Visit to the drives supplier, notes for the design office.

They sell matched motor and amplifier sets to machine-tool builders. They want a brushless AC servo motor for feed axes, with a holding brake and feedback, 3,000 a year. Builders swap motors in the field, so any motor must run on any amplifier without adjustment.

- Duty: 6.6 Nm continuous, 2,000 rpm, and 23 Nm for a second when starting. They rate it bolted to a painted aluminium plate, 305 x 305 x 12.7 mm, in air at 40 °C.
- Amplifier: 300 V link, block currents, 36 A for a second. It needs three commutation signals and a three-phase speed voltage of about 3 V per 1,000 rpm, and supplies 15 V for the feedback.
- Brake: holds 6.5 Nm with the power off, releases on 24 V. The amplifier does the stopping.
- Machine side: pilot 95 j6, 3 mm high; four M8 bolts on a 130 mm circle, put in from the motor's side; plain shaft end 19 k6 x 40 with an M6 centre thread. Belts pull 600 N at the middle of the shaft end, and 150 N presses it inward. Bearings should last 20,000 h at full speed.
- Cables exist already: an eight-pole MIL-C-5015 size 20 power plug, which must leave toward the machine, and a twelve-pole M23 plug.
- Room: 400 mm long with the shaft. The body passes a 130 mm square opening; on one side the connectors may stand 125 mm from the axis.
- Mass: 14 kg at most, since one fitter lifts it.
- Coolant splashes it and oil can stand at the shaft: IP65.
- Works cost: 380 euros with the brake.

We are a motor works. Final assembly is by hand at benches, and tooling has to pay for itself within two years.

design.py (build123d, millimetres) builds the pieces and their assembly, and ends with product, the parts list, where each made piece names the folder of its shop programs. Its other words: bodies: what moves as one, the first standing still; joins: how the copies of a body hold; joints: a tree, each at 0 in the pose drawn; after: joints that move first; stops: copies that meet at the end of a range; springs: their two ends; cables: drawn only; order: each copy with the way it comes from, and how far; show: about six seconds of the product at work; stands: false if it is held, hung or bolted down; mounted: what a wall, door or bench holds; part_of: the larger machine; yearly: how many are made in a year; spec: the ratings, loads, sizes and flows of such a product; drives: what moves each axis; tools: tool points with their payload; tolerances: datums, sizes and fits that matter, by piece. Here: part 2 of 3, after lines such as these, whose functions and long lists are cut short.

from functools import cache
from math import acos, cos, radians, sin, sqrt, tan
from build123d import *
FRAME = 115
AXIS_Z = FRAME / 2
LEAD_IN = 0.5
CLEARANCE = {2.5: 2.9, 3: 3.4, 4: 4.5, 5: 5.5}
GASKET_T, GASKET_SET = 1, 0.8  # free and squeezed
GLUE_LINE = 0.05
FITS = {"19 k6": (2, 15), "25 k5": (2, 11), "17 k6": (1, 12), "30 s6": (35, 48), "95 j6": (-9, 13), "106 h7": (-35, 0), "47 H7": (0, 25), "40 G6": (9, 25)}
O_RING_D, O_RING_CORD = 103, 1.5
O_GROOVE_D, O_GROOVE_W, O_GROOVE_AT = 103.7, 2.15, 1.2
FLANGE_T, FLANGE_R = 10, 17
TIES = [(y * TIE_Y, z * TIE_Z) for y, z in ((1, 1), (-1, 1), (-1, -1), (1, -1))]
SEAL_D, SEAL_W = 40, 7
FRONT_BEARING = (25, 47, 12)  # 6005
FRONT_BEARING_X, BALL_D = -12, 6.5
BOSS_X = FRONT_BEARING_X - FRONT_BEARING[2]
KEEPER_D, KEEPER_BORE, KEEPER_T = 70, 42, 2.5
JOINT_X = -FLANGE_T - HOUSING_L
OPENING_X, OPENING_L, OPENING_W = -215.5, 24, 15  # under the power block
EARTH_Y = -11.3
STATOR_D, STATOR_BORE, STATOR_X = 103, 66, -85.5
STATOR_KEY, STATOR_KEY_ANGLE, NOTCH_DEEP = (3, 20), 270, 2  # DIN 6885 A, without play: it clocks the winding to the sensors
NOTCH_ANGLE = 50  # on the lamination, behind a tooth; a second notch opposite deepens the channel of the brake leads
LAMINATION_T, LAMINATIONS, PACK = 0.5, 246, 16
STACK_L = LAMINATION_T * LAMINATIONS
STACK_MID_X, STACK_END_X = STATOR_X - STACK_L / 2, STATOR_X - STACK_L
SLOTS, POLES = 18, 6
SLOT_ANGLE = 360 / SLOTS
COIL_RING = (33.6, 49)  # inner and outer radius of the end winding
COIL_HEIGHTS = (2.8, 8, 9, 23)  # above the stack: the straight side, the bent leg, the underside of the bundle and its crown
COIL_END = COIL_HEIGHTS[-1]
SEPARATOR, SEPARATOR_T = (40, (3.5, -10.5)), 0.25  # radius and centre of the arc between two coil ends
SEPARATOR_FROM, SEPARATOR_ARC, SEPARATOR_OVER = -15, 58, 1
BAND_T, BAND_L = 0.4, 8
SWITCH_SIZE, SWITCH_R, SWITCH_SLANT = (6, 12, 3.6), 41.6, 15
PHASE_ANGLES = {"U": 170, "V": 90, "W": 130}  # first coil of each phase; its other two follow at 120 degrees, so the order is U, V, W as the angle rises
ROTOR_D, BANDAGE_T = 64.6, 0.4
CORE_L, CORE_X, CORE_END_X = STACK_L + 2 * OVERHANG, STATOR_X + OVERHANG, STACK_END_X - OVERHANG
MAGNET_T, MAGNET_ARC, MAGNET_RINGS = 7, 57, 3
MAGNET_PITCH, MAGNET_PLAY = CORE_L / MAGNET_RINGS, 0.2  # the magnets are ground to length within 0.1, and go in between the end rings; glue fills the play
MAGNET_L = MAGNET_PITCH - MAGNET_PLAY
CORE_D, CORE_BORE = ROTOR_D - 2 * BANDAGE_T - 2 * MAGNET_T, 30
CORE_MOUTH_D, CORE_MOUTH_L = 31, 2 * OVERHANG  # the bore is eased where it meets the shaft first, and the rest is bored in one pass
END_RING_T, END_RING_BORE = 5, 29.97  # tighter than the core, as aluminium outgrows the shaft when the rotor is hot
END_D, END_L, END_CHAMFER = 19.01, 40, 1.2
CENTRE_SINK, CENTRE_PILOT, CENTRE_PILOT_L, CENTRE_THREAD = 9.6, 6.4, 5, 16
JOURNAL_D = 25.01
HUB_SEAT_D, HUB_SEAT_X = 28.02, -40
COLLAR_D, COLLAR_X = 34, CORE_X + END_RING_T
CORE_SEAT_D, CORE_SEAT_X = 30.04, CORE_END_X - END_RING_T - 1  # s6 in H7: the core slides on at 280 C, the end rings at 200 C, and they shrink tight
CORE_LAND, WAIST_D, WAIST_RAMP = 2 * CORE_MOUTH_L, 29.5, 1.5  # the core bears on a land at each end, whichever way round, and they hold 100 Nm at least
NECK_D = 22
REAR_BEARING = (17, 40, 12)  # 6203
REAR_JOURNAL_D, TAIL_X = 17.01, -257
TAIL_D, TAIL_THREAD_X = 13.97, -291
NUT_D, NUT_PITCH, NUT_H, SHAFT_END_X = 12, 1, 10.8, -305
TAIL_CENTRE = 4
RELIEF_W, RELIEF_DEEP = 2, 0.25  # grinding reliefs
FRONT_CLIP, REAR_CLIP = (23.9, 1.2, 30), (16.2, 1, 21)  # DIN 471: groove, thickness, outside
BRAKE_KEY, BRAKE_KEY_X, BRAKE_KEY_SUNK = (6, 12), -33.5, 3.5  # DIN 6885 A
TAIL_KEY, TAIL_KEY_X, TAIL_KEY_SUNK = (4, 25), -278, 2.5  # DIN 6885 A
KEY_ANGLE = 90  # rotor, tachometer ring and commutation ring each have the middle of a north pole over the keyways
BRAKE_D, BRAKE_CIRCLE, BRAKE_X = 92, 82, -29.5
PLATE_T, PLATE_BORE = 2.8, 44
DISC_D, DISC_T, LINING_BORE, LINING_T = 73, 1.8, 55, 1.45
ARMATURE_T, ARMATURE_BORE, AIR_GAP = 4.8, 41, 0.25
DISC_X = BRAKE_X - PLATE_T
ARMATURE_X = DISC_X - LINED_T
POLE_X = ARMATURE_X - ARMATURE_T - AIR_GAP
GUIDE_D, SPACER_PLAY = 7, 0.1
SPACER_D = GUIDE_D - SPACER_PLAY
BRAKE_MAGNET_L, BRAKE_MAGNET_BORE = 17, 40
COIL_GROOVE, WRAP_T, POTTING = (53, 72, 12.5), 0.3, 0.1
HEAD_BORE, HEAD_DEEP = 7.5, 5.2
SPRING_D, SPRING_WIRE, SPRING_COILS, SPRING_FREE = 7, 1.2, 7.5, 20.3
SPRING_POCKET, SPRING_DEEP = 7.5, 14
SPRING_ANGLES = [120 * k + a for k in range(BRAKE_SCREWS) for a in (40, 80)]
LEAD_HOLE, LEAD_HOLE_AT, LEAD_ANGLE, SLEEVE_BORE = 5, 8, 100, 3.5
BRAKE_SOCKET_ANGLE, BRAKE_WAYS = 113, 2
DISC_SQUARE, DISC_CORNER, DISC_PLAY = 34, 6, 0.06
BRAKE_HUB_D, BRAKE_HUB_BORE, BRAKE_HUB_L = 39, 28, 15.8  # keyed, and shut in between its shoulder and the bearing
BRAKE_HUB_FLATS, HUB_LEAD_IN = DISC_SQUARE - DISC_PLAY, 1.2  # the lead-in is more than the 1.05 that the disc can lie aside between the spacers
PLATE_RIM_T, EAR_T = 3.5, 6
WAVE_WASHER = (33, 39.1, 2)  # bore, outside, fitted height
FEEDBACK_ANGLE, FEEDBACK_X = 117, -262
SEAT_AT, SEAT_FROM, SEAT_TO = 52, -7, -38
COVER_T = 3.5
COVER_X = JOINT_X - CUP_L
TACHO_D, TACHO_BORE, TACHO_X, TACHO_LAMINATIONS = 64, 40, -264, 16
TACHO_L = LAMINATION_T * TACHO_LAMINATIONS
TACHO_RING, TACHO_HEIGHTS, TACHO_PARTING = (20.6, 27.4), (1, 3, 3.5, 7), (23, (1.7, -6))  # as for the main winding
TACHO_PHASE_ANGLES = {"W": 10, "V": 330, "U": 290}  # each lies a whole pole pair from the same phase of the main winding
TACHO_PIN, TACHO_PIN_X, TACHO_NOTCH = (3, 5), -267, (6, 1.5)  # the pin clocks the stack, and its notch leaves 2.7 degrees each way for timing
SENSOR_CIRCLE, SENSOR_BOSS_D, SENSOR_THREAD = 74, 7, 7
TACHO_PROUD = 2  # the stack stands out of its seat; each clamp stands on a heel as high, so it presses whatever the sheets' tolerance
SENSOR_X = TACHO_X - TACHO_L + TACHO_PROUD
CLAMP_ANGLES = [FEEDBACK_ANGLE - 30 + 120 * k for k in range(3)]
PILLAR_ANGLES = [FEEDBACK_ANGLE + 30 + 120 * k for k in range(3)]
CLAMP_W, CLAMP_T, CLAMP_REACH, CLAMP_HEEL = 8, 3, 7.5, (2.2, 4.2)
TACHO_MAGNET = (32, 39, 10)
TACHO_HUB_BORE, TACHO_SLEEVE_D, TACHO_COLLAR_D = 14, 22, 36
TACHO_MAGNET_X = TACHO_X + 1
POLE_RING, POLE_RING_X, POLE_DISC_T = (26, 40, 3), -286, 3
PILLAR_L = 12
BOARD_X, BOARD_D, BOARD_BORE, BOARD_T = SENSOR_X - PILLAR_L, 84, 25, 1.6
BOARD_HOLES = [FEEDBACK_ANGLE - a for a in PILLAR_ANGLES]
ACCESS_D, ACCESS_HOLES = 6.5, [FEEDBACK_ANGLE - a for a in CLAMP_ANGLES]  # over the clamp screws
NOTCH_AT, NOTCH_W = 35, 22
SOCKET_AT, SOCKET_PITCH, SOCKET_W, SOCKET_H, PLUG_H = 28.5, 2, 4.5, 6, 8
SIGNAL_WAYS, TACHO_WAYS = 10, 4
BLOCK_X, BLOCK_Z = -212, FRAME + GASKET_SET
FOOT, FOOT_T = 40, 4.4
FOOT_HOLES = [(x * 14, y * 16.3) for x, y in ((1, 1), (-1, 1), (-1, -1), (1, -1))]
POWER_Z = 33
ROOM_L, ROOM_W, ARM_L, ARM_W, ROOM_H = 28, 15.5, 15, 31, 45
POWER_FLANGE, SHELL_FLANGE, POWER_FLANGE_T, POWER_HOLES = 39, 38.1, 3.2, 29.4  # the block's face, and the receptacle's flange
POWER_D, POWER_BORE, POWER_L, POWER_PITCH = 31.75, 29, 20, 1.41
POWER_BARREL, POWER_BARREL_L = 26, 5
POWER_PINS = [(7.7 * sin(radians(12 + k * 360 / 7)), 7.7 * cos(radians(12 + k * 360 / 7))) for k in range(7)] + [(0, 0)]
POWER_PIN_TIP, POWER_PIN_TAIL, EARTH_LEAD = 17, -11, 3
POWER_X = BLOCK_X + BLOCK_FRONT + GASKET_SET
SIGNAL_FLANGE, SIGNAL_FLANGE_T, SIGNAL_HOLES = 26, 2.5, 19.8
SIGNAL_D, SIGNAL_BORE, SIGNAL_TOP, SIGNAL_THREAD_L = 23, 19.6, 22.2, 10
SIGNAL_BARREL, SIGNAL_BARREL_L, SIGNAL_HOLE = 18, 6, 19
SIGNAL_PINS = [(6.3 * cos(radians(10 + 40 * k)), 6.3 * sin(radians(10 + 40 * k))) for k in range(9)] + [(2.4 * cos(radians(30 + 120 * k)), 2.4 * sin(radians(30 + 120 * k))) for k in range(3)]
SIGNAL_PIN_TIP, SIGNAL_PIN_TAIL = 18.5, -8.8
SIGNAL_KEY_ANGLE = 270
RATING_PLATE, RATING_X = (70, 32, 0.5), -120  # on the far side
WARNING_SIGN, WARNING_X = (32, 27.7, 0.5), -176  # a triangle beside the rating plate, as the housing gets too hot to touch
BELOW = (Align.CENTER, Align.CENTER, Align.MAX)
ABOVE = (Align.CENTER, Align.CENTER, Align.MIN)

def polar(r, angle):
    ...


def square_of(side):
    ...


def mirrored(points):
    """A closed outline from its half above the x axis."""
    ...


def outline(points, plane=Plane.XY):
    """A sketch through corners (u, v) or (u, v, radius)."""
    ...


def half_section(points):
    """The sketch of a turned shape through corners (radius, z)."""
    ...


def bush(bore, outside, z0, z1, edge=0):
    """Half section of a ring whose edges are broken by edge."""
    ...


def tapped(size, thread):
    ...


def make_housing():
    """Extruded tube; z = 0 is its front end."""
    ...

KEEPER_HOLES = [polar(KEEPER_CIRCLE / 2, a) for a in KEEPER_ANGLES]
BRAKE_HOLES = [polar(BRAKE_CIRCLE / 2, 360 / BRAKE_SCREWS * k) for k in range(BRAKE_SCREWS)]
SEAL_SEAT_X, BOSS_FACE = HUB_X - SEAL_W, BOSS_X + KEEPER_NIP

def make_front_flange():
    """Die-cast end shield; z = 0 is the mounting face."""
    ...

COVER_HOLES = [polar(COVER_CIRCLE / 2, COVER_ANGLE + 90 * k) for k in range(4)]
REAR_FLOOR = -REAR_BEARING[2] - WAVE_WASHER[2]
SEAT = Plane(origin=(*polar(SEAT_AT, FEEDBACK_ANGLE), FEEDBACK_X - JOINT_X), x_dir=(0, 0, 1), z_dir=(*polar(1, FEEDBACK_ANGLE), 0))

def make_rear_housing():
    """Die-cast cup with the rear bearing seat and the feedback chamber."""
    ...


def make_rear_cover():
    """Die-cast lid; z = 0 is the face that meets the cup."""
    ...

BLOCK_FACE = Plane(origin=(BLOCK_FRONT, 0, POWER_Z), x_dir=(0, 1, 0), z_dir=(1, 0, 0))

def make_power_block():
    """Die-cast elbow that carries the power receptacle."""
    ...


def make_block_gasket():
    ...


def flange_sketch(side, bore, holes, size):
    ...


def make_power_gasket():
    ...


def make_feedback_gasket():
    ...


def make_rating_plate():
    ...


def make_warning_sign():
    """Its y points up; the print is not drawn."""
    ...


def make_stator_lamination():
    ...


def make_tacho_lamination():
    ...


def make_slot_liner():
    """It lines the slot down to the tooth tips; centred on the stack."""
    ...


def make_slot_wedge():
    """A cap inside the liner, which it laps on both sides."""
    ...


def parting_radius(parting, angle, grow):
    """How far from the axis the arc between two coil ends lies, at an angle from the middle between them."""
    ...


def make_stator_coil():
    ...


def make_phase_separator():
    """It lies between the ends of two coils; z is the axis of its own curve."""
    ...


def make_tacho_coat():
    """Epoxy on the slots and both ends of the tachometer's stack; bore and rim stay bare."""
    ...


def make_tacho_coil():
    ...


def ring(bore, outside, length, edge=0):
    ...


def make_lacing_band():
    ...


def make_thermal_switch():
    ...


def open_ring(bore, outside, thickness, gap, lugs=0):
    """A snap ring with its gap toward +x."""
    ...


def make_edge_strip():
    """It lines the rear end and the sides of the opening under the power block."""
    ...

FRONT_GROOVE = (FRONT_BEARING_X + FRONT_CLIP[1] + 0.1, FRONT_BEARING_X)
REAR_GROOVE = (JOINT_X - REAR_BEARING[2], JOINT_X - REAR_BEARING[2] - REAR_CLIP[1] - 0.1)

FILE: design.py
# diameter, free end, shoulder and lead-in of each step, from the two ends toward the collar
FRONT_STEPS = [(END_D, END_L, 0, END_CHAMFER), (JOURNAL_D, 0, BOSS_X, 1.2), (HUB_SEAT_D, BOSS_X, HUB_SEAT_X, 0.3)]
REAR_STEPS = [(NUT_D, SHAFT_END_X, TAIL_THREAD_X, 0.8), (TAIL_D, TAIL_THREAD_X, TAIL_X, 0.4), (REAR_JOURNAL_D, TAIL_X, JOINT_X, 0.4), (NECK_D, JOINT_X, CORE_SEAT_X, 0.4), (CORE_SEAT_D, CORE_SEAT_X, COLLAR_X, LEAD_IN)]
# bottom diameter and the two edges of each groove
SHAFT_GROOVES = [(END_D - 2 * RELIEF_DEEP, RELIEF_W, 0), (FRONT_CLIP[0], *FRONT_GROOVE), (JOURNAL_D - 2 * RELIEF_DEEP, BOSS_X + RELIEF_W, BOSS_X), (HUB_SEAT_D - 2 * RELIEF_DEEP, HUB_SEAT_X + RELIEF_W, HUB_SEAT_X),
                 (CORE_SEAT_D - 2 * RELIEF_DEEP, COLLAR_X, COLLAR_X - RELIEF_W), (REAR_JOURNAL_D - 2 * RELIEF_DEEP, JOINT_X, JOINT_X - RELIEF_W), (REAR_CLIP[0], *REAR_GROOVE),
                 (TAIL_D - 2 * RELIEF_DEEP, TAIL_X, TAIL_X - RELIEF_W), (NUT_D - 1.6 * NUT_PITCH, TAIL_THREAD_X, TAIL_THREAD_X - RELIEF_W)]
WAIST = [(CORE_SEAT_D / 2, CORE_END_X + CORE_LAND), (WAIST_D / 2, CORE_END_X + CORE_LAND + WAIST_RAMP), (WAIST_D / 2, CORE_X - CORE_LAND - WAIST_RAMP), (CORE_SEAT_D / 2, CORE_X - CORE_LAND)]
KEYWAYS = [(HUB_SEAT_D, BRAKE_KEY, BRAKE_KEY_X, BRAKE_KEY_SUNK), (TAIL_D, TAIL_KEY, TAIL_KEY_X, TAIL_KEY_SUNK)]


def stepped(steps, way):
    return [p for d, free, shoulder, c in steps for p in ((d / 2 - c, free), (d / 2, free + way * c), (d / 2, shoulder))]


def key_plane(seat, x, sunk):
    """The floor of a keyway, on top of the shaft."""
    return Plane(origin=(0, seat / 2 - sunk, x), x_dir=(0, 0, 1), z_dir=(0, 1, 0))


def make_shaft():
    """z = 0 is the shoulder that lies in the mounting face."""
    collar = [(COLLAR_D / 2 - 0.3, HUB_SEAT_X), (COLLAR_D / 2, HUB_SEAT_X - 0.3), (COLLAR_D / 2, COLLAR_X + 0.3), (COLLAR_D / 2 - 0.3, COLLAR_X)]
    with BuildPart() as shaft:
        revolve(half_section([(0, END_L), *stepped(FRONT_STEPS, -1), *collar, *reversed(stepped(REAR_STEPS, 1)), (0, SHAFT_END_X)]), Axis.Z)
        revolve(half_section([*WAIST, (COLLAR_D, WAIST[-1][1]), (COLLAR_D, WAIST[0][1])]), Axis.Z, mode=Mode.SUBTRACT)
        for d, z1, z0 in SHAFT_GROOVES:
            revolve(bush(d, 2 * COLLAR_D, z0, z1), Axis.Z, mode=Mode.SUBTRACT)
        with Locations((0, 0, END_L)):
            add(tapped(6, CENTRE_THREAD), mode=Mode.SUBTRACT)
            Cylinder(CENTRE_PILOT / 2, CENTRE_PILOT_L, align=BELOW, mode=Mode.SUBTRACT)
            Cone(0, CENTRE_SINK / 2, CENTRE_SINK / 2 / tan(radians(30)), align=BELOW, mode=Mode.SUBTRACT)
        with Locations((0, 0, SHAFT_END_X)):
            Cone(TAIL_CENTRE / 2, 0, TAIL_CENTRE / 2 / tan(radians(30)), align=ABOVE, mode=Mode.SUBTRACT)
        for seat, (width, length), x, sunk in KEYWAYS:
            with BuildSketch(key_plane(seat, x, sunk)):
                SlotOverall(length, width)
            extrude(amount=width, mode=Mode.SUBTRACT)
    return shaft.part


CORE_MOUTH = [(CORE_MOUTH_D / 2 + LEAD_IN, CORE_L), (CORE_MOUTH_D / 2, CORE_L - LEAD_IN), (CORE_MOUTH_D / 2, CORE_L - CORE_MOUTH_L + 1), (CORE_BORE / 2, CORE_L - CORE_MOUTH_L)]


def make_rotor_core():
    with BuildPart() as core:
        revolve(bush(CORE_BORE, CORE_D, 0, CORE_L, LEAD_IN), Axis.Z)
        revolve(half_section([(0, CORE_L), *CORE_MOUTH, (0, CORE_MOUTH[-1][1])]), Axis.Z, mode=Mode.SUBTRACT)
    return core.part


def make_end_ring():
    return ring(END_RING_BORE, ROTOR_D - 2 * BANDAGE_T, END_RING_T, LEAD_IN)


def make_rotor_magnet():
    with BuildPart() as magnet:
        revolve(bush(CORE_D, CORE_D + 2 * MAGNET_T, 0, MAGNET_L), Axis.Z, MAGNET_ARC)
    return magnet.part


def make_bandage():
    return ring(ROTOR_D - 2 * BANDAGE_T, ROTOR_D, CORE_L + 2 * END_RING_T - 2)


def make_key(width, length):
    with BuildPart() as key:
        with BuildSketch():
            SlotOverall(length, width)
        extrude(amount=width)
    return key.part


def keyway_top(bore, key, sunk):
    return bore / 2 - sunk + key[0] + 0.3


def keyway_sketch(bore, key, sunk):
    """A hub's keyway, along +x."""
    top = keyway_top(bore, key, sunk)
    return outline(mirrored([(top, key[0] / 2 + 0.01), (0, key[0] / 2 + 0.01)]))


# ================================================================ Bearings and seals
def inner_ring(bearing, outside):
    with BuildPart() as part:
        revolve(bush(bearing[0], outside, 0, bearing[2], 0.3), Axis.Z)
        with Locations((0, 0, bearing[2] / 2)):
            Torus((bearing[0] + bearing[1]) / 4, BALL_D / 2 + 0.03, mode=Mode.SUBTRACT)
    return part.part


def outer_ring(bearing, inner):
    r0, r1, r2, w = inner / 2 + 0.1, bearing[1] / 2 - 3, bearing[1] / 2, bearing[2]
    with BuildPart() as part:
        revolve(half_section([(r0, 0.3), (r1, 0.3), (r1, 0), (r2, 0, 0.6), (r2, w, 0.6), (r1, w), (r1, w - 0.3), (r0, w - 0.3)]), Axis.Z)
        with Locations((0, 0, w / 2)):
            Torus((bearing[0] + bearing[1]) / 4, BALL_D / 2)
    return part.part


def make_bearing_keeper():
    with BuildPart() as keeper:
        with BuildSketch():
            Circle(KEEPER_D / 2)
            Circle(KEEPER_BORE / 2, mode=Mode.SUBTRACT)
            with Locations(*KEEPER_HOLES):
                Circle(CLEARANCE[4] / 2, mode=Mode.SUBTRACT)
        extrude(amount=KEEPER_T)
    return keeper.part


def make_shaft_seal():
    """Its open side and lip face the machine's oil."""
    r, R = JOURNAL_D / 2, SEAL_D / 2
    with BuildPart() as seal:
        revolve(half_section([(R, 0), (R, SEAL_W, 0.5), (R - 2.3, SEAL_W, 0.5), (R - 2.5, 1.6, 0.6), (r + 2.2, 1.6, 0.6), (r + 2.6, SEAL_W - 1, 0.6), (r + 0.7, SEAL_W - 1), (r - 0.2, SEAL_W - 2.2),
                              (r + 0.8, 2), (r + 0.8, 0)]), Axis.Z)
    return seal.part


def make_o_ring():
    with BuildPart() as o_ring:
        Torus((O_RING_D + O_RING_CORD) / 2, O_RING_CORD / 2)
    return o_ring.part


def make_wave_washer():
    """Four waves, 3 mm high when free; drawn as fitted, where it presses with 110 N."""
    bore, outside, height = WAVE_WASHER
    t, steps = 0.4, 32
    with BuildPart() as washer:
        for start in (0, steps // 2):
            sections = []
            for k in range(start, start + steps // 2 + 1):
                rise = (height - t) * max(0, min(1, 0.5 + 0.62 * cos(radians(4 * 360 * k / steps))))
                sections.append(bush(bore, outside, rise, rise + t).rotate(Axis.Z, 360 * k / steps))
            loft(sections, ruled=True)
    return washer.part


# ================================================================ Holding brake
def make_brake_plate():
    with BuildPart() as plate:
        with BuildSketch():
            Circle(BRAKE_D / 2)
            Circle(PLATE_BORE / 2, mode=Mode.SUBTRACT)
            with Locations(*BRAKE_HOLES):
                Circle(CLEARANCE[4] / 2, mode=Mode.SUBTRACT)
        extrude(amount=PLATE_T)
    return plate.part


def make_brake_armature(guide=GUIDE_D):
    """It slides on the three spacers, which take its torque."""
    with BuildPart() as armature:
        with BuildSketch():
            Circle(BRAKE_D / 2)
            Circle(ARMATURE_BORE / 2, mode=Mode.SUBTRACT)
            with Locations(*BRAKE_HOLES):
                Circle(guide / 2, mode=Mode.SUBTRACT)
        extrude(amount=ARMATURE_T)
    return armature.part


def make_brake_disc(square=DISC_SQUARE):
    with BuildPart() as disc:
        with BuildSketch():
            Circle(DISC_D / 2)
            RectangleRounded(square, square, DISC_CORNER, mode=Mode.SUBTRACT)
        extrude(amount=DISC_T)
    return disc.part


def make_brake_hub():
    """Flats and corners have their lead-in at the front, where the disc meets them."""
    r0, r1, length = BRAKE_HUB_BORE / 2, BRAKE_HUB_D / 2, BRAKE_HUB_L
    with BuildPart() as hub:
        Box(BRAKE_HUB_FLATS, BRAKE_HUB_FLATS, length, rotation=(0, 0, 45), align=ABOVE)
        chamfer(hub.edges().group_by(Axis.Z)[-1], HUB_LEAD_IN)
        revolve(half_section([(r0 + LEAD_IN, 0), (r1 - LEAD_IN, 0), (r1, LEAD_IN), (r1, length - HUB_LEAD_IN), (r1 - HUB_LEAD_IN, length), (r0 + LEAD_IN, length), (r0, length - LEAD_IN), (r0, LEAD_IN)]),
                Axis.Z, mode=Mode.INTERSECT)
        extrude(keyway_sketch(BRAKE_HUB_BORE, BRAKE_KEY, BRAKE_KEY_SUNK), amount=length, mode=Mode.SUBTRACT)
    return hub.part


LEAD_PLACE = Rot(0, 0, LEAD_ANGLE) * Pos(0, 0, -LEAD_HOLE_AT) * Rot(0, 90, 0)  # its z points outward through the lead hole
SPRING_HOLES = [polar(BRAKE_CIRCLE / 2, a) for a in SPRING_ANGLES]


def make_brake_magnet():
    """z = 0 is the pole face."""
    with BuildPart() as magnet:
        revolve(bush(BRAKE_MAGNET_BORE, BRAKE_D, -BRAKE_MAGNET_L, 0, LEAD_IN), Axis.Z)
        revolve(bush(*COIL_GROOVE[:2], -COIL_GROOVE[2], 0), Axis.Z, mode=Mode.SUBTRACT)
        with Locations(*SPRING_HOLES):
            Hole(SPRING_POCKET / 2, SPRING_DEEP)
        with Locations(*[Location((*p, -BRAKE_MAGNET_L), (180, 0, 0)) for p in BRAKE_HOLES]):
            CounterBoreHole(CLEARANCE[4] / 2, HEAD_BORE / 2, HEAD_DEEP)
        with Locations(LEAD_PLACE * Pos(0, 0, COIL_GROOVE[1] / 2 - 1)):
            Cylinder(LEAD_HOLE / 2, BRAKE_D / 2, align=ABOVE, mode=Mode.SUBTRACT)
    return magnet.part


def brake_winding(inset):
    """Half section of the coil's room, z = 0 at the pole face."""
    return bush(COIL_GROOVE[0] + 2 * (POTTING + inset), COIL_GROOVE[1] - 2 * (POTTING + inset), inset - COIL_GROOVE[2], -3 * POTTING - inset)


def make_brake_coil():
    with BuildPart() as winding:
        revolve(brake_winding(WRAP_T), Axis.Z)
    return winding.part


def make_coil_wrap():
    """Tape all round the brake coil, open only for its leads."""
    with BuildPart() as wrap:
        revolve(brake_winding(0) - brake_winding(WRAP_T), Axis.Z)
        with Locations(LEAD_PLACE * Pos(0, 0, COIL_GROOVE[1] / 2 - 1)):
            Cylinder(SLEEVE_BORE / 2, 2, align=ABOVE, mode=Mode.SUBTRACT)
    return wrap.part


SPACER_L = DISC_X - POLE_X
SPRING_L = SPRING_DEEP + AIR_GAP


def make_brake_spacer():
    return ring(CLEARANCE[4], SPACER_D, SPACER_L)


def make_brake_spring():
    return ring(SPRING_D - 2 * SPRING_WIRE, SPRING_D, SPRING_L)


# ================================================================ Feedback
TACHO_HUB_L = TAIL_X - POLE_RING_X
TACHO_HUB = [(TACHO_SLEEVE_D / 2, 0), (TACHO_SLEEVE_D / 2, TACHO_MAGNET_X - TACHO_MAGNET[2] - POLE_RING_X), (TACHO_MAGNET[0] / 2 - GLUE_LINE - LEAD_IN, TACHO_MAGNET_X - TACHO_MAGNET[2] - POLE_RING_X),
             (TACHO_MAGNET[0] / 2 - GLUE_LINE, TACHO_MAGNET_X - TACHO_MAGNET[2] - POLE_RING_X + LEAD_IN), (TACHO_MAGNET[0] / 2 - GLUE_LINE, TACHO_MAGNET_X - POLE_RING_X),
             (TACHO_COLLAR_D / 2, TACHO_MAGNET_X - POLE_RING_X), (TACHO_COLLAR_D / 2, TACHO_HUB_L)]
POLE_DISC_L = POLE_RING[2] + POLE_DISC_T
POLE_DISC = [(POLE_RING[0] / 2 - GLUE_LINE - LEAD_IN, 0), (POLE_RING[0] / 2 - GLUE_LINE, LEAD_IN), (POLE_RING[0] / 2 - GLUE_LINE, POLE_RING[2]), (POLE_RING[1] / 2, POLE_RING[2]), (POLE_RING[1] / 2, POLE_DISC_L)]


def tail_hub(outside):
    r, length = TACHO_HUB_BORE / 2, outside[-1][1]
    with BuildPart() as hub:
        revolve(half_section([*outside, (r + LEAD_IN, length), (r, length - LEAD_IN), (r, LEAD_IN), (r + LEAD_IN, 0)]), Axis.Z)
        extrude(keyway_sketch(TACHO_HUB_BORE, TAIL_KEY, TAIL_KEY_SUNK), amount=length, mode=Mode.SUBTRACT)
    return hub.part


def make_tacho_hub():
    return tail_hub(TACHO_HUB)


def make_commutation_disc():
    return tail_hub(POLE_DISC)


CLAMP = mirrored([(CLAMP_HEEL[1], CLAMP_W / 2, 1), (-CLAMP_REACH, CLAMP_W / 2, 1.5)])


def make_tacho_clamp():
    """z = 0 is the face that presses the stack."""
    with BuildPart() as clamp:
        extrude(outline(CLAMP), amount=-TACHO_PROUD)
        split(bisect_by=Plane.YZ.offset(CLAMP_HEEL[0]))
        extrude(outline(CLAMP), amount=CLAMP_T)
        Hole(CLEARANCE[3] / 2)
    return clamp.part


def make_tacho_pin():
    """A slotted spring pin, drawn as fitted."""
    return ring(TACHO_PIN[0] - 1.2, TACHO_PIN[0], TACHO_PIN[1], 0.2)


def make_feedback_board():
    """Its +x points to the feedback receptacle; the wires pass through the two notches."""
    with BuildPart() as board:
        with BuildSketch():
            Circle(BOARD_D / 2)
            Circle(BOARD_BORE / 2, mode=Mode.SUBTRACT)
            with PolarLocations(NOTCH_AT + 10, 2):
                RectangleRounded(20, NOTCH_W, 2, mode=Mode.SUBTRACT)
            with Locations(*[polar(SENSOR_CIRCLE / 2, a) for a in BOARD_HOLES]):
                Circle(1.6, mode=Mode.SUBTRACT)
            with Locations(*[polar(SENSOR_CIRCLE / 2, a) for a in ACCESS_HOLES]):
                Circle(ACCESS_D / 2, mode=Mode.SUBTRACT)
        extrude(amount=BOARD_T)
    return board.part


def make_board_pillar():
    with BuildPart() as pillar:
        with BuildSketch():
            RegularPolygon(2.75, 6, major_radius=False)
        extrude(amount=PILLAR_L)
        Cylinder(1.5, 6, align=BELOW)
        with Locations((0, 0, PILLAR_L)):
            Hole(1.5, 7)
    return pillar.part


def plug_sketch(ways, play):
    """The plug's plan, with the rib that keys it."""
    with BuildSketch() as sketch:
        Rectangle(3.3 + play, (ways - 1) * SOCKET_PITCH + 2.7 + play)
        with Locations((-1.9, 0)):
            Rectangle(0.7, 2 + play)
    return sketch.sketch


def make_socket(ways):
    with BuildPart() as socket:
        Box(SOCKET_W, (ways - 1) * SOCKET_PITCH + 3.9, SOCKET_H, align=ABOVE)
        extrude(Plane.XY.offset(1.5) * plug_sketch(ways, 0), amount=SOCKET_H, mode=Mode.SUBTRACT)
    return socket.part


def make_plug(ways):
    with BuildPart() as plug:
        extrude(Plane.XY.offset(1.5) * plug_sketch(ways, 0), amount=SOCKET_H - 1.5)
        with Locations((0, 0, SOCKET_H)):
            Box(SOCKET_W, (ways - 1) * SOCKET_PITCH + 3.9, PLUG_H - SOCKET_H, align=ABOVE)
    return plug.part


# ================================================================ Receptacles; z = 0 is the back of the flange
def thread_crests(d, z0, z1, pitch):
    turns = int((z1 - z0) / pitch)
    return [p for k in range(turns) for p in ((d / 2, z0 + k * pitch), (d / 2, z0 + (k + 0.15) * pitch), (d / 2 - 0.5 * pitch, z0 + (k + 0.575) * pitch))] + [(d / 2, z0 + turns * pitch)]


def make_power_flange():
    with BuildPart() as flange:
        extrude(flange_sketch(SHELL_FLANGE, POWER_BARREL, POWER_HOLES, 3), amount=POWER_FLANGE_T)
    return flange.part


def make_power_shell():
    top, r = POWER_FLANGE_T + POWER_L, POWER_BORE / 2
    with BuildPart() as shell:
        revolve(half_section([(POWER_BARREL / 2 - 1.2, -POWER_BARREL_L), (POWER_BARREL / 2, -POWER_BARREL_L), (POWER_BARREL / 2, POWER_FLANGE_T), (POWER_D / 2, POWER_FLANGE_T),
                              *thread_crests(POWER_D, POWER_FLANGE_T + 2, top - 1.5, POWER_PITCH), (POWER_D / 2, top - 0.5), (POWER_D / 2 - 0.5, top), (r, top), (r, POWER_FLANGE_T + 2),
                              (POWER_BARREL / 2 - 1.2, POWER_FLANGE_T + 2)]), Axis.Z)
        with Locations((0, -r, POWER_FLANGE_T + 1)):
            Box(1.8, 2, POWER_L - 2, align=ABOVE)  # key
    return shell.part


def insert(d, z0, z1, pins, pin):
    with BuildPart() as part:
        with BuildSketch(Plane.XY.offset(z0)):
            Circle(d / 2)
            with Locations(*pins):
                Circle(pin / 2, mode=Mode.SUBTRACT)
        extrude(amount=z1 - z0)
    return part.part


def make_power_insert():
    with BuildPart() as part:
        add(insert(POWER_BARREL - 2.4, -POWER_BARREL_L, POWER_FLANGE_T + 2, POWER_PINS, 2.4))
        with BuildSketch(Plane.XY.offset(POWER_FLANGE_T + 2)):
            Circle(POWER_BORE / 2)
            with Locations(*POWER_PINS):
                Circle(1.2, mode=Mode.SUBTRACT)
            with Locations((0, -POWER_BORE / 2)):
                Rectangle(1.8, 2, mode=Mode.SUBTRACT)
        extrude(amount=1)
    return part.part


def pin(d, barrel, tail, shoulder, tip):
    with BuildPart() as part:
        revolve(half_section([(0, tail), (barrel / 2, tail), (barrel / 2, shoulder), (d / 2, shoulder), (d / 2, tip, d * 0.45), (0, tip)]), Axis.Z)
    return part.part


def make_feedback_flange():
    with BuildPart() as flange:
        extrude(flange_sketch(SIGNAL_FLANGE, SIGNAL_BARREL, SIGNAL_HOLES, 2.5), amount=SIGNAL_FLANGE_T)
        revolve(bush(SIGNAL_BARREL, SIGNAL_D - 1.6, SIGNAL_FLANGE_T, SIGNAL_TOP - SIGNAL_THREAD_L), Axis.Z)
    return flange.part


def make_feedback_shell():
    foot = SIGNAL_TOP - SIGNAL_THREAD_L
    with BuildPart() as shell:
        revolve(half_section([(SIGNAL_BARREL / 2 - 1, -SIGNAL_BARREL_L), (SIGNAL_BARREL / 2, -SIGNAL_BARREL_L), (SIGNAL_BARREL / 2, foot), (SIGNAL_D / 2 - 0.5, foot),
                              *thread_crests(SIGNAL_D, foot + 0.5, SIGNAL_TOP - 1, 1), (SIGNAL_D / 2, SIGNAL_TOP - 0.5), (SIGNAL_D / 2 - 0.5, SIGNAL_TOP), (SIGNAL_BORE / 2, SIGNAL_TOP),
                              (SIGNAL_BORE / 2, foot + 1), (SIGNAL_BARREL / 2 - 1, foot + 1)]), Axis.Z)
        with Locations(Rot(0, 0, SIGNAL_KEY_ANGLE) * Pos(SIGNAL_BORE / 2, 0, foot + 2)):
            Box(1.6, 1.8, SIGNAL_THREAD_L - 3, align=ABOVE)  # key
    return shell.part

def make_feedback_insert():
    foot = SIGNAL_TOP - SIGNAL_THREAD_L + 1
    with BuildPart() as part:
        add(insert(SIGNAL_BARREL - 2, -SIGNAL_BARREL_L, foot, SIGNAL_PINS, 1.6))
        add(insert(SIGNAL_BORE, foot, foot + 1, SIGNAL_PINS, 1.6))
    return part.part


LUG_T, LUG_AT, LUG_H = 0.8, -5.2, 9


def make_earth_lug():
    with BuildPart() as lug:
        with BuildSketch():
            Circle(3.6)
            Rectangle(-LUG_AT, 3.2, align=(Align.MAX, Align.CENTER))
            Circle(2.15, mode=Mode.SUBTRACT)
        extrude(amount=LUG_T)
        with Locations((LUG_AT, 0)):
            Cylinder(1.5, LUG_H, align=ABOVE)
    return lug.part


# ================================================================ Screws and nut
HEADS = {"cap": {3: (5.5, 3, 2.5), 4: (7, 4, 3), 5: (8.5, 5, 4)}, "button": {4: (7.6, 2.2, 2.5)}, "pan": {2.5: (5, 2.1, 0), 3: (5.6, 2.4, 0)}, "sunk": {4: (8.96, 2.48, 2.5), 5: (10, 2.5, 3)}}


@cache
def screw(kind, size, length):
    (head, high, key), r, tip = HEADS[kind][size], size / 2, 0.12 * size
    top = 0 if kind == "sunk" else high
    crown = {"cap": [(head / 2, 0), (head / 2, high * 0.9), (head / 2 - high * 0.08, high)], "button": [(head / 2, 0), (head / 2, 0.4), (head / 3, high * 0.8), (head / 4.5, high)],
             "pan": [(head / 2, 0), (head / 2, high * 0.45), (head * 0.42, high * 0.8), (head * 0.28, high)], "sunk": [(head / 2, 0)]}[kind]
    with BuildPart() as part:
        revolve(half_section([(0, -length), (r - tip, -length), (r, tip - length), (r, top - high), *crown, (0, top)]), Axis.Z)
        with BuildSketch(Plane.XY.offset(top)):
            if key:
                RegularPolygon(key / 2, 6, major_radius=False)
            else:
                Rectangle(head * 0.52, size * 0.22)
                Rectangle(size * 0.22, head * 0.52)
        extrude(amount=-0.55 * high, mode=Mode.SUBTRACT)
    return part.part


def make_nut():
    with BuildPart() as nut:
        with BuildSketch():
            RegularPolygon(9, 6, major_radius=False)
        extrude(amount=NUT_H)
        revolve(half_section([(NUT_D / 2, 0), (9, 0), (10.5, 1.2), (10.5, NUT_H - 1.2), (9, NUT_H), (NUT_D / 2, NUT_H)]), Axis.Z, mode=Mode.INTERSECT)
    return nut.part


# ================================================================ Places
FLIP = Rot(180, 0, 0)


def at(x, angle=0):
    """On the axis at station x, with the piece's z along the shaft."""
    return Plane(origin=(x, 0, AXIS_Z), x_dir=(0, 1, 0), z_dir=(1, 0, 0)).location * Rot(0, 0, angle)


def point(x, u, v):
    return (x, u, AXIS_Z + v)


CROWN_X, TACHO_CROWN_X = STACK_END_X - COIL_END, TACHO_X - TACHO_L - TACHO_HEIGHTS[-1]
COILS = SLOTS // 2
COIL_ANGLES = [(PHASE_ANGLES["V"] + 2 * SLOT_ANGLE * k) % 360 for k in range(COILS)]
SLOT_ANGLES = [SLOT_ANGLE * k for k in range(SLOTS)]
SEPARATOR_XS = (STATOR_X + COIL_HEIGHTS[1], CROWN_X - SEPARATOR_OVER)
SWITCH_ANGLES = sorted(PHASE_ANGLES.values())
SWITCHES = [at(CROWN_X, a) * Pos(SWITCH_R, 0) * Rot(0, 0, SWITCH_SLANT) for a in SWITCH_ANGLES]
MAGNET_PLACES = [(CORE_X - (k + 1) * MAGNET_PITCH + MAGNET_PLAY / 2, KEY_ANGLE + 360 / POLES * n + SLOT_ANGLE / MAGNET_RINGS * (k - 1)) for k in range(MAGNET_RINGS) for n in range(POLES)]
BRAKE_SOCKET = at(POLE_X - LEAD_HOLE_AT, BRAKE_SOCKET_ANGLE) * Pos(BRAKE_D / 2 + SOCKET_W / 2, -SOCKET_H / 2) * Rot(-90, 0, 0)
BLOCK = Pos(BLOCK_X, 0, BLOCK_Z)
POWER = BLOCK * BLOCK_FACE.offset(GASKET_SET).location
SIGNAL = at(JOINT_X) * SEAT.offset(GASKET_SET).location
BOARD = at(BOARD_X, FEEDBACK_ANGLE) * FLIP
SOCKETS = [BOARD * Rot(0, 0, a) * Pos(SOCKET_AT, 0, BOARD_T) for a in (0, 180)]
EARTH = Pos(BLOCK_X, EARTH_Y, FRAME)
POLE_DISC_X = POLE_RING_X - POLE_DISC_L
CLAMP_SEATS = [at(TACHO_X - TACHO_L, a) * Pos(SENSOR_CIRCLE / 2, 0) * FLIP for a in CLAMP_ANGLES]

if __name__ == "__main__":
    lamination, tacho_lamination, liner, wedge = make_stator_lamination(), make_tacho_lamination(), make_slot_liner(), make_slot_wedge()
    stator_coil, tacho_coil, band, magnet, end_ring = make_stator_coil(), make_tacho_coil(), make_lacing_band(), make_rotor_magnet(), make_end_ring()
    o_ring, lining, spacer, spring = make_o_ring(), ring(LINING_BORE, DISC_D, LINING_T), make_brake_spacer(), make_brake_spring()
    clamp, pillar, separator, switch = make_tacho_clamp(), make_board_pillar(), make_phase_separator(), make_thermal_switch()
    power_pin, signal_pin = pin(1.6, 2.4, POWER_PIN_TAIL, POWER_FLANGE_T + 3, POWER_PIN_TIP), pin(1, 1.6, SIGNAL_PIN_TAIL, SIGNAL_TOP - SIGNAL_THREAD_L + 2, SIGNAL_PIN_TIP)
    assembly = Compound(children=[
        at(-FLANGE_T) * make_housing(),  # Housing-1
        at(0) * make_front_flange(),  # Front flange-1
        at(JOINT_X) * make_rear_housing(),  # Rear housing-1
        at(COVER_X) * make_rear_cover(),  # Rear cover-1
        BLOCK * make_power_block(),  # Power block-1
        *[at(-0.1) * Pos(*p) * screw("sunk", 5, 25) for p in TIES],  # Flange screw
        *[at(JOINT_X - EAR_T) * Pos(*p) * FLIP * screw("cap", 5, 20) for p in TIES],  # Rear screw
        *[at(COVER_X - COVER_T + 0.02) * Pos(*p) * FLIP * screw("sunk", 4, 16) for p in COVER_HOLES],  # Cover screw
        *[BLOCK * Pos(*p, FOOT_T) * screw("cap", 3, 10) for p in FOOT_HOLES],  # Block screw
        *[at(x + way * (O_GROOVE_AT + O_GROOVE_W / 2)) * o_ring for x, way in ((-FLANGE_T, -1), (JOINT_X, 1), (COVER_X, 1))],  # O-ring
        Pos(BLOCK_X, 0, FRAME) * make_block_gasket(),  # Block gasket-1
        Plane(origin=(RATING_X, FRAME / 2, AXIS_Z), x_dir=(1, 0, 0), z_dir=(0, 1, 0)).location * make_rating_plate(),  # Rating plate-1
        Plane(origin=(WARNING_X, FRAME / 2, AXIS_Z), x_dir=(-1, 0, 0), z_dir=(0, 1, 0)).location * make_warning_sign(),  # Warning sign-1
        Pos(OPENING_X, 0, FRAME) * make_edge_strip(),  # Edge strip-1
        at(STATOR_X - 1 - STATOR_KEY[1] / 2, STATOR_KEY_ANGLE) * Pos(STATOR_D / 2 - NOTCH_DEEP, 0) * Rot(0, 90, 0) * make_key(*STATOR_KEY),  # Stator key-1
        *[at(STACK_END_X + k * LAMINATION_T, STATOR_KEY_ANGLE - NOTCH_ANGLE) * lamination for k in range(LAMINATIONS)],  # Stator lamination
        *[at(STACK_MID_X, a) * liner for a in SLOT_ANGLES],  # Slot liner
        *[at(STACK_MID_X, a) * wedge for a in SLOT_ANGLES],  # Slot wedge
        *[at(STACK_MID_X, a) * stator_coil for a in COIL_ANGLES],  # Stator coil
        *[at(x, a + SLOT_ANGLE) * Pos(*SEPARATOR[1]) * Rot(0, 0, SEPARATOR_FROM) * separator for x in SEPARATOR_XS for a in COIL_ANGLES],  # Phase separator
        *[at(STACK_MID_X + way * (STACK_L / 2 + COIL_HEIGHTS[2] + BAND_L / 2) - BAND_L / 2) * band for way in (1, -1)],  # Lacing band
        *[place * switch for place in SWITCHES],  # Thermal switch
        at(0) * make_shaft(),  # Shaft-1
        at(CORE_END_X) * make_rotor_core(),  # Rotor core-1
        *[at(x) * end_ring for x in (CORE_X, CORE_END_X - END_RING_T)],  # End ring
        *[at(x, a - MAGNET_ARC / 2) * magnet for x, a in MAGNET_PLACES],  # Rotor magnet
        at(CORE_END_X - END_RING_T + 1) * make_bandage(),  # Bandage-1
        at(BOSS_X) * inner_ring(FRONT_BEARING, 32),  # Front bearing inner-1
        at(BOSS_X) * outer_ring(FRONT_BEARING, 32),  # Front bearing outer-1
        at(REAR_GROOVE[0]) * inner_ring(REAR_BEARING, 24.4),  # Rear bearing inner-1
        at(REAR_GROOVE[0]) * outer_ring(REAR_BEARING, 24.4),  # Rear bearing outer-1
        at(FRONT_BEARING_X) * open_ring(FRONT_CLIP[0], FRONT_CLIP[2], FRONT_CLIP[1], 2, 4.2),  # Front snap ring-1
        at(REAR_GROOVE[0] - REAR_CLIP[1]) * open_ring(REAR_CLIP[0], REAR_CLIP[2], REAR_CLIP[1], 2, 3.4),  # Rear snap ring-1
        at(JOINT_X + REAR_FLOOR) * make_wave_washer(),  # Wave washer-1
        at(SEAL_SEAT_X) * make_shaft_seal(),  # Shaft seal-1
        at(BOSS_X - KEEPER_T) * make_bearing_keeper(),  # Bearing keeper-1
        *[at(BOSS_X - KEEPER_T) * Pos(*p) * FLIP * screw("button", 4, 10) for p in KEEPER_HOLES],  # Keeper screw
        at(0) * key_plane(HUB_SEAT_D, BRAKE_KEY_X, BRAKE_KEY_SUNK).location * make_key(*BRAKE_KEY),  # Brake key-1
        at(HUB_SEAT_X, KEY_ANGLE) * make_brake_hub(),  # Brake hub-1
        at(DISC_X) * make_brake_plate(),  # Brake plate-1
        at(ARMATURE_X + LINING_T + GLUE_LINE, KEY_ANGLE + 45) * make_brake_disc(),  # Brake disc-1
        *[at(x) * lining for x in (DISC_X - LINING_T, ARMATURE_X)],  # Brake lining
        at(ARMATURE_X - ARMATURE_T) * make_brake_armature(),  # Brake armature-1
        *[at(POLE_X) * Pos(*p) * spacer for p in BRAKE_HOLES],  # Brake spacer
        *[at(POLE_X - SPRING_DEEP) * Pos(*p) * spring for p in SPRING_HOLES],  # Brake spring
        at(POLE_X) * make_brake_magnet(),  # Brake magnet-1
        at(POLE_X) * make_brake_coil(),  # Brake coil-1
        at(POLE_X) * make_coil_wrap(),  # Coil wrap-1
        at(POLE_X) * LEAD_PLACE * Pos(0, 0, COIL_GROOVE[1] / 2) * ring(SLEEVE_BORE, LEAD_HOLE, (BRAKE_D - COIL_GROOVE[1]) / 2 + 0.5),  # Lead sleeve-1
        BRAKE_SOCKET * make_socket(BRAKE_WAYS),  # Brake socket-1
        BRAKE_SOCKET * make_plug(BRAKE_WAYS),  # Brake plug-1
        *[at(POLE_X - BRAKE_MAGNET_L + HEAD_DEEP) * Pos(*p) * FLIP * screw("cap", 4, 30) for p in BRAKE_HOLES],  # Brake screw
        at(0) * key_plane(TAIL_D, TAIL_KEY_X, TAIL_KEY_SUNK).location * make_key(*TAIL_KEY),  # Tail key-1
        at(POLE_RING_X, KEY_ANGLE) * make_tacho_hub(),  # Tacho hub-1
        at(TACHO_MAGNET_X - TACHO_MAGNET[2]) * ring(*TACHO_MAGNET, 0.3),  # Tacho magnet-1
        *[at(TACHO_X - TACHO_L + k * LAMINATION_T) * tacho_lamination for k in range(TACHO_LAMINATIONS)],  # Tacho lamination
        at(TACHO_X - TACHO_L / 2) * make_tacho_coat(),  # Tacho coat-1
        *[at(TACHO_X - TACHO_L / 2, a) * tacho_coil for a in COIL_ANGLES],  # Tacho coil
        at(TACHO_PIN_X, FEEDBACK_ANGLE) * Pos(TACHO_D / 2 - TACHO_NOTCH[1] + 0.3, 0) * Rot(0, 90, 0) * make_tacho_pin(),  # Tacho pin-1
        *[seat * clamp for seat in CLAMP_SEATS],  # Tacho clamp
        *[seat * Pos(0, 0, CLAMP_T) * screw("cap", 3, 10) for seat in CLAMP_SEATS],  # Clamp screw
        *[at(SENSOR_X, a) * Pos(SENSOR_CIRCLE / 2, 0) * FLIP * pillar for a in PILLAR_ANGLES],  # Board pillar
        BOARD * make_feedback_board(),  # Feedback board-1
        *[at(BOARD_X - BOARD_T, a) * Pos(SENSOR_CIRCLE / 2, 0) * FLIP * screw("pan", 3, 6) for a in PILLAR_ANGLES],  # Board screw
        SOCKETS[0] * make_socket(SIGNAL_WAYS),  # Signal socket-1
        SOCKETS[0] * make_plug(SIGNAL_WAYS),  # Signal plug-1
        SOCKETS[1] * make_socket(TACHO_WAYS),  # Tacho socket-1
        SOCKETS[1] * make_plug(TACHO_WAYS),  # Tacho plug-1
        at(POLE_RING_X, KEY_ANGLE) * FLIP * make_commutation_disc(),  # Commutation disc-1
        at(POLE_RING_X) * FLIP * ring(*POLE_RING, 0.3),  # Commutation magnet-1
        at(POLE_DISC_X) * FLIP * make_nut(),  # Shaft nut-1
        POWER * Pos(0, 0, -GASKET_SET) * make_power_gasket(),  # Power gasket-1
        POWER * make_power_flange(),  # Power receptacle flange-1
        POWER * make_power_shell(),  # Power receptacle shell-1
        POWER * make_power_insert(),  # Power receptacle insert-1
        *[POWER * Pos(*p, 0 if k else EARTH_LEAD) * power_pin for k, p in enumerate(POWER_PINS)],  # Power pin
        *[POWER * Pos(*p, POWER_FLANGE_T) * screw("pan", 3, 10) for p in square_of(POWER_HOLES)],  # Power screw
        SIGNAL * Pos(0, 0, -GASKET_SET) * make_feedback_gasket(),  # Feedback gasket-1
        SIGNAL * make_feedback_flange(),  # Feedback receptacle flange-1
        SIGNAL * make_feedback_shell(),  # Feedback receptacle shell-1
        SIGNAL * make_feedback_insert(),  # Feedback receptacle insert-1
        *[SIGNAL * Pos(*p) * signal_pin for p in SIGNAL_PINS],  # Feedback pin
        *[SIGNAL * Pos(*p, SIGNAL_FLANGE_T) * screw("pan", 2.5, 8) for p in square_of(SIGNAL_HOLES)],  # Feedback screw
        EARTH * make_earth_lug(),  # Earth lug-1
        EARTH * Pos(0, 0, LUG_T) * screw("cap", 4, 6),  # Earth screw-1
    ])


# ================================================================ Wiring
BEND = 3.3  # radius of each bend, in diameters


def wire(d, finish, corners, place=Location()):
    """A lead along straight runs, bent at each corner to a little over three diameters."""
    corners = [(place * Pos(*c)).position for c in corners]
    ways = [(b - a).normalized() for a, b in zip(corners, corners[1:])]
    stops = [(corners[0], ways[0])]
    for corner, before, after in zip(corners[1:], ways, ways[1:]):
        run = BEND * d * tan(acos(max(-1, min(1, before.dot(after)))) / 2)
        stops += [(corner - before * run, before), (corner + after * run, after)]
    stops.append((corners[-1], ways[-1]))
    stops = [s for k, s in enumerate(stops) if k == 0 or (s[0] - stops[k - 1][0]).length > 0.2]
    return {"d": d, "finish": finish, "through": [["frame", [round(v, 2) for v in p], [round(v, 3) for v in way]] for p, way in stops]}


def round_the_crowns(r, start, end, x, step=20):
    count = max(1, round(abs(end - start) / step))
    return [point(x, *polar(r, start + (end - start) * k / count)) for k in range(count + 1)]


def on_crown(parting, angle, aside, x):
    """The middle of a coil's crown, some degrees aside of its own angle."""
    return point(x, *polar(sum(parting_radius(parting, aside + way * SLOT_ANGLE, 0) for way in (1, -1)) / 2, angle + aside))


def link(r, parting, start, crown, x):
    """From the crown of one coil, round at radius r, to the crown of the next in its phase."""
    return [on_crown(parting, start, 12, crown), on_crown(parting, start, 16, x), *round_the_crowns(r, start + 30, start + 90, x), on_crown(parting, start + 120, -7, x), on_crown(parting, start + 120, -2, crown)]


def star(parting, start, crown, x):
    """From the crown of one coil to that of its neighbour."""
    return [on_crown(parting, start, 6, crown), point(x, *polar(parting_radius(parting, 0, 0), start + 18)), point(x, *polar(parting_radius(parting, 0, 0), start + 34)), on_crown(parting, start + 40, 6, crown)]


def to_pin(k, d, x, y, lane=None):
    """From the opening in the housing, in a loop through the block, to the tail of a power contact. The loop lets the contact out some 40 mm past the block's face."""
    (u, v), turn, lane = POWER_PINS[k], 2 * BEND * d, y if lane is None else lane
    z, tail, back = BLOCK_Z + POWER_Z + v, POWER_X + POWER_PIN_TAIL + (0 if k else EARTH_LEAD), BLOCK_X - ROOM_L / 2 + 2
    front = BLOCK_X + ROOM_L / 2 - 1.7
    return [(x, y, z - 2 * turn), (front, lane, z - 2 * turn), (front, lane, z - turn), (back, lane, z - turn), (back, lane, z), (tail - 2, u, z), (tail, u, z)]


def phase_lead(phase, k, x, y, lane=None):
    """From the outer leg of a phase's first coil, round behind the stack, and up through the opening."""
    leg = PHASE_ANGLES[phase] - 1.5 * SLOT_ANGLE
    way = 1 if leg < 90 else -1
    run = round_the_crowns(COIL_RING[1] + 1.3, leg, 90 - way * 20, x, 10) if abs(leg - 90) > 20 else []
    return [point(x, *polar(COIL_RING[1], leg - 6 * way)), *run, point(x, y, COIL_RING[1] + 1.3), *to_pin(k, 2, x, y, lane)]


def brake_lead(way, k):
    """From the brake's plug, in a loop on the magnet's rim that lets the brake out of the housing, then along the channel."""
    r, x, back, y, channel = BRAKE_D / 2 + SOCKET_W / 2, POLE_X - LEAD_HOLE_AT + way * SOCKET_PITCH / 2, POLE_X + 2 - way * 0.7, way * 0.65, STATOR_D / 2
    start = [(BRAKE_SOCKET * Pos(0, -way * SOCKET_PITCH / 2, z)).position for z in (PLUG_H, PLUG_H + 3)]
    turn = 170 - 2 * way
    return [*start, *round_the_crowns(r + 0.8, 140, turn, x, 15), *round_the_crowns(r + 0.8, turn, 105, back, 15), point(back, y, r + 0.8), point(POLE_X - 8, y, r + 0.8), point(POLE_X - 18, y, channel),
            point(RISE_X, y, channel), *to_pin(k, 1.2, RISE_X, y)]


def switch_end(k, way, out=0):
    return (SWITCHES[k] * Pos(0, way * (SWITCH_SIZE[1] / 2 + out), -SWITCH_SIZE[2] + 1)).position


def signal_lead(k, way):
    """From a feedback contact through the board's notch to a way of the signal plug, in the board's frame."""
    along, across = SIGNAL_PINS[k]
    start, depth = SEAT_AT + GASKET_SET + SIGNAL_PIN_TAIL, 39 - 0.25 * along
    y, z, top = (way - (SIGNAL_WAYS - 1) / 2) * SOCKET_PITCH, BOARD_X - FEEDBACK_X - along, BOARD_T + PLUG_H
    return [(start, across, z), (depth, across, z), (depth, across, -8), (depth, y, 0), (depth, y, top + 5), (SOCKET_AT, y, top + 5), (SOCKET_AT, y, top)]


def tacho_lead(angle, way):
    """From the crown of a tachometer coil through the other notch to the tachometer plug, in the board's frame."""
    y, z, top = (way - (TACHO_WAYS - 1) / 2) * SOCKET_PITCH, BOARD_X - TACHO_CROWN_X + 0.4, BOARD_T + PLUG_H
    r, start = sum(TACHO_RING) / 2, (FEEDBACK_ANGLE - angle) % 360
    out = [(*polar(r + 5, start + (180 - start) * k / 3), z) for k in (1, 2)] if abs(start - 180) > 40 else []
    return [(*polar(r, start), z), *out, (-32, -y * 1.5, z), (-38, -y * 1.5, z), (-38, -y, top + 4), (-SOCKET_AT, -y, top + 4), (-SOCKET_AT, -y, top)]


LINK_X, SWITCH_X, RISE_X = CROWN_X - SEPARATOR_OVER - 1, CROWN_X - SWITCH_SIZE[2] + 1, STACK_END_X - 5.1
LINK_R, TACHO_LINK_R, OVER_BAND = (33.6, 35.2, 36.8), (21.6, 22.1, 22.6), COIL_RING[1] + 1.5
TACHO_LEADS = {**TACHO_PHASE_ANGLES, "STAR": TACHO_PHASE_ANGLES["W"] + 240}  # in the order of the plug's ways
SIGNAL_ORDER = sorted(range(SIGNAL_WAYS), key=lambda k: SIGNAL_PINS[k][1])
WIRE_COLOURS = ("red", "blue", "yellow", "green", "white", "brown", "violet", "orange", "grey", "black")

# Supply rails, all from the amplifier in its cabinet:
#   DC link 300 V, switched to U, V, W: up to 8.8 A at standstill, 36 A for a second; power contacts 7, 2 and 8, leads of 1.3 mm2 PTFE to the first coil of each phase.
#   Brake 24 V DC, 1.2 A: power contacts 5 and 6, leads of 0.25 mm2 PTFE through the channel in the housing to the plug on the brake magnet.
#   Thermal switches 24 V, 1 A at most: power contacts 3 and 4; one on each phase, in series, each opening at 145 C.
#   Earth: the leading power contact 1, 1.3 mm2 to the lug on the housing; block and shell are earthed through their bare pads.
#   Feedback 15 V, 45 mA: ten leads from the feedback receptacle to J1 of the board: supply, return, the screen, the tachometer's star point and three phases, and three Hall signals.
#   The tachometer's phases and star point reach J2 of the board.
# All eight power leads end in crimp contacts, which are clicked into the receptacle while it is held in front of the block.
# On a stop the amplifier brakes the motor, then drops the brake supply and its contactor.
cables = [
    wire(2, "black plastic", phase_lead("U", 6, RISE_X - 2.1, -2.3, -4.3)),
    wire(2, "brown plastic", phase_lead("V", 1, RISE_X, 2.3)),
    wire(2, "grey plastic", phase_lead("W", 7, RISE_X, -2.3)),
    wire(2, "green plastic", [(BLOCK_X + LUG_AT, EARTH_Y, FRAME + LUG_H - 1), *to_pin(0, 2, BLOCK_X + LUG_AT, EARTH_Y, -4.3)]),
    *[wire(1.2, colour + " plastic", brake_lead(way, k)) for colour, way, k in (("red", 1, 4), ("blue", -1, 5))],
    *[wire(0.8, colour + " plastic", [point(POLE_X - LEAD_HOLE_AT + way * SOCKET_PITCH / 2, *polar(r, LEAD_ANGLE)) for r in (COIL_GROOVE[1] / 2 - POTTING - WRAP_T, BRAKE_D / 2 + 3.4)]
           + [(BRAKE_SOCKET * Pos(0, -way * SOCKET_PITCH / 2)).position]) for colour, way in (("red", 1), ("blue", -1))],
    wire(1.1, "white plastic", [switch_end(0, -1), switch_end(0, -1, 4), point(CROWN_X + 0.5, *polar(49.5, 76)), point(CROWN_X + 4.5, *polar(OVER_BAND, 80)),
                                point(CROWN_X + 10, 5.8, OVER_BAND), *to_pin(2, 1.1, CROWN_X + 10, 5.8)]),
    *[wire(1.1, "white plastic", [switch_end(k, 1), switch_end(k, 1, 3), switch_end(k + 1, -1, 3), switch_end(k + 1, -1)]) for k in (0, 1)],
    wire(1.1, "white plastic", [switch_end(2, 1), switch_end(2, 1, 4), point(SWITCH_X + 0.6, *polar(46.5, 188)), *round_the_crowns(OVER_BAND, 181, 96, CROWN_X + 2, 12),
                                point(CROWN_X + 9, 4.2, OVER_BAND), *to_pin(3, 1.1, CROWN_X + 9, 4.2)]),
    # each phase runs on through two more coils, and the three ends meet in the star
    *[wire(1.5, "yellow plastic", link(r, SEPARATOR, a + on, CROWN_X - 0.8, LINK_X)) for r, a in zip(LINK_R, SWITCH_ANGLES) for on in (0, 120)],
    *[wire(1.5, "yellow plastic", star(SEPARATOR, a + 240, CROWN_X - 0.8, LINK_X - 0.6)) for a in SWITCH_ANGLES[:2]],
    *[wire(0.9, WIRE_COLOURS[way] + " plastic", signal_lead(k, way), BOARD) for way, k in enumerate(SIGNAL_ORDER)],
    *[wire(0.8, WIRE_COLOURS[way] + " plastic", tacho_lead(angle, way), BOARD) for way, angle in enumerate(TACHO_LEADS.values())],
    # the tachometer's coils are linked likewise
    *[wire(0.4, "copper", link(r, TACHO_PARTING, a + on, TACHO_CROWN_X - 0.2, TACHO_CROWN_X - 0.3)) for r, a in zip(TACHO_LINK_R, TACHO_PHASE_ANGLES.values()) for on in (0, 120)],
    *[wire(0.4, "copper", star(TACHO_PARTING, TACHO_PHASE_ANGLES[phase] + 240, TACHO_CROWN_X - 0.2, TACHO_CROWN_X - 0.3)) for phase in "UV"],
]


# ================================================================ Product
def copies(piece, count, first=1):
    return [f"{piece}-{k}" for k in range(first, count + 1)]


def made(piece, material, finish):
    return {piece: {"folder": piece.lower().replace(" ", "_"), "material": material, "finish": finish}}


def bought(piece, name, finish=None, material=None, grams=None, **more):
    return {piece: {"bought": name, **{k: v for k, v in (("finish", finish), ("material", material), ("grams", grams)) if v}, **more}}


def put(names, way=None, travel=None, **more):
    return {"put": [names] if isinstance(names, str) else names, **({"from": way, "travel": travel} if way else {}), **more}


def male(d, pitch, z0, z1):
    return {"male": True, "d": d, "pitch": pitch, "from": [0, 0, z0], "to": [0, 0, z1]}


def round_seat(d, z, fit, **more):
    """A seat that is drawn at d, and held to a grade on that size or to one of FITS."""
    size = [round(int(fit.split()[0]) + microns / 1000 - d, 3) for microns in FITS[fit]] if fit in FITS else fit
    return {"at": [d / 2, 0, z], "size": size, **more}


def flat_seat(r, z, place):
    return {"at": [r, 0, z], "place": place}


FRONT, BACK, UP = [1, 0, 0], [-1, 0, 0], [0, 0, 1]
OUT = [0, *polar(1, FEEDBACK_ANGLE)]
BLACK = "#17171a paint"
POWER_UNIT = "box receptacle MIL-C-5015 size 20, 8 crimp pins, 500 V 13 A, 40 A peak"
SIGNAL_UNIT = "flange receptacle M23, 12 pins, 160 V 7 A"
STACK, TACHO_STACK = copies("Stator lamination", LAMINATIONS), copies("Tacho lamination", TACHO_LAMINATIONS)
PACKS = len(STACK[::PACK])
MAGNETS = copies("Rotor magnet", POLES * MAGNET_RINGS)
POWER_PARTS = ["Power receptacle flange-1", "Power receptacle shell-1", "Power receptacle insert-1", *copies("Power pin", len(POWER_PINS))]
SIGNAL_PARTS = ["Feedback receptacle flange-1", "Feedback receptacle shell-1", "Feedback receptacle insert-1", *copies("Feedback pin", len(SIGNAL_PINS))]


def slots_of(coil_angle):
    return [round(coil_angle / SLOT_ANGLE + side) % SLOTS + 1 for side in (-1.5, 1.5)]


def stacked(names):
    return [put(names[0]), *[put(name, FRONT, 2) for name in names[1:]]]


product = {
    "name": "AC servo motor MAC 071 C",
    "yearly": 3000,
    "pieces": {
        **made("Housing", "aluminium 6063-T6", BLACK),
        **made("Front flange", "aluminium A380", "aluminium"),
        **made("Rear housing", "aluminium A380", BLACK),
        **made("Rear cover", "aluminium A380", BLACK),
        **made("Power block", "aluminium A380", BLACK),
        **made("Block gasket", "rubber FKM", "black rubber"),
        **made("Power gasket", "rubber FKM", "black rubber"),
        **made("Feedback gasket", "rubber FKM", "black rubber"),
        **made("Rating plate", "aluminium 1050-H14", "aluminium"),
        **made("Stator lamination", "electrical steel M400-50A", "steel"),
        **made("Slot liner", "PPSU", "white plastic"),
        **made("Slot wedge", "PPSU", "white plastic"),
        **made("Phase separator", "PET", "white plastic"),
        **made("Shaft", "steel C45", "steel"),
        **made("Rotor core", "structural steel S355", "steel"),
        **made("End ring", "aluminium 6061-T6", "aluminium"),
        **made("Bearing keeper", "mild steel S235", "zinc steel"),
        **made("Brake hub", "steel C45", "steel"),
        **made("Brake plate", "mild steel S235", "steel"),
        **made("Brake disc", "mild steel S235", "steel"),
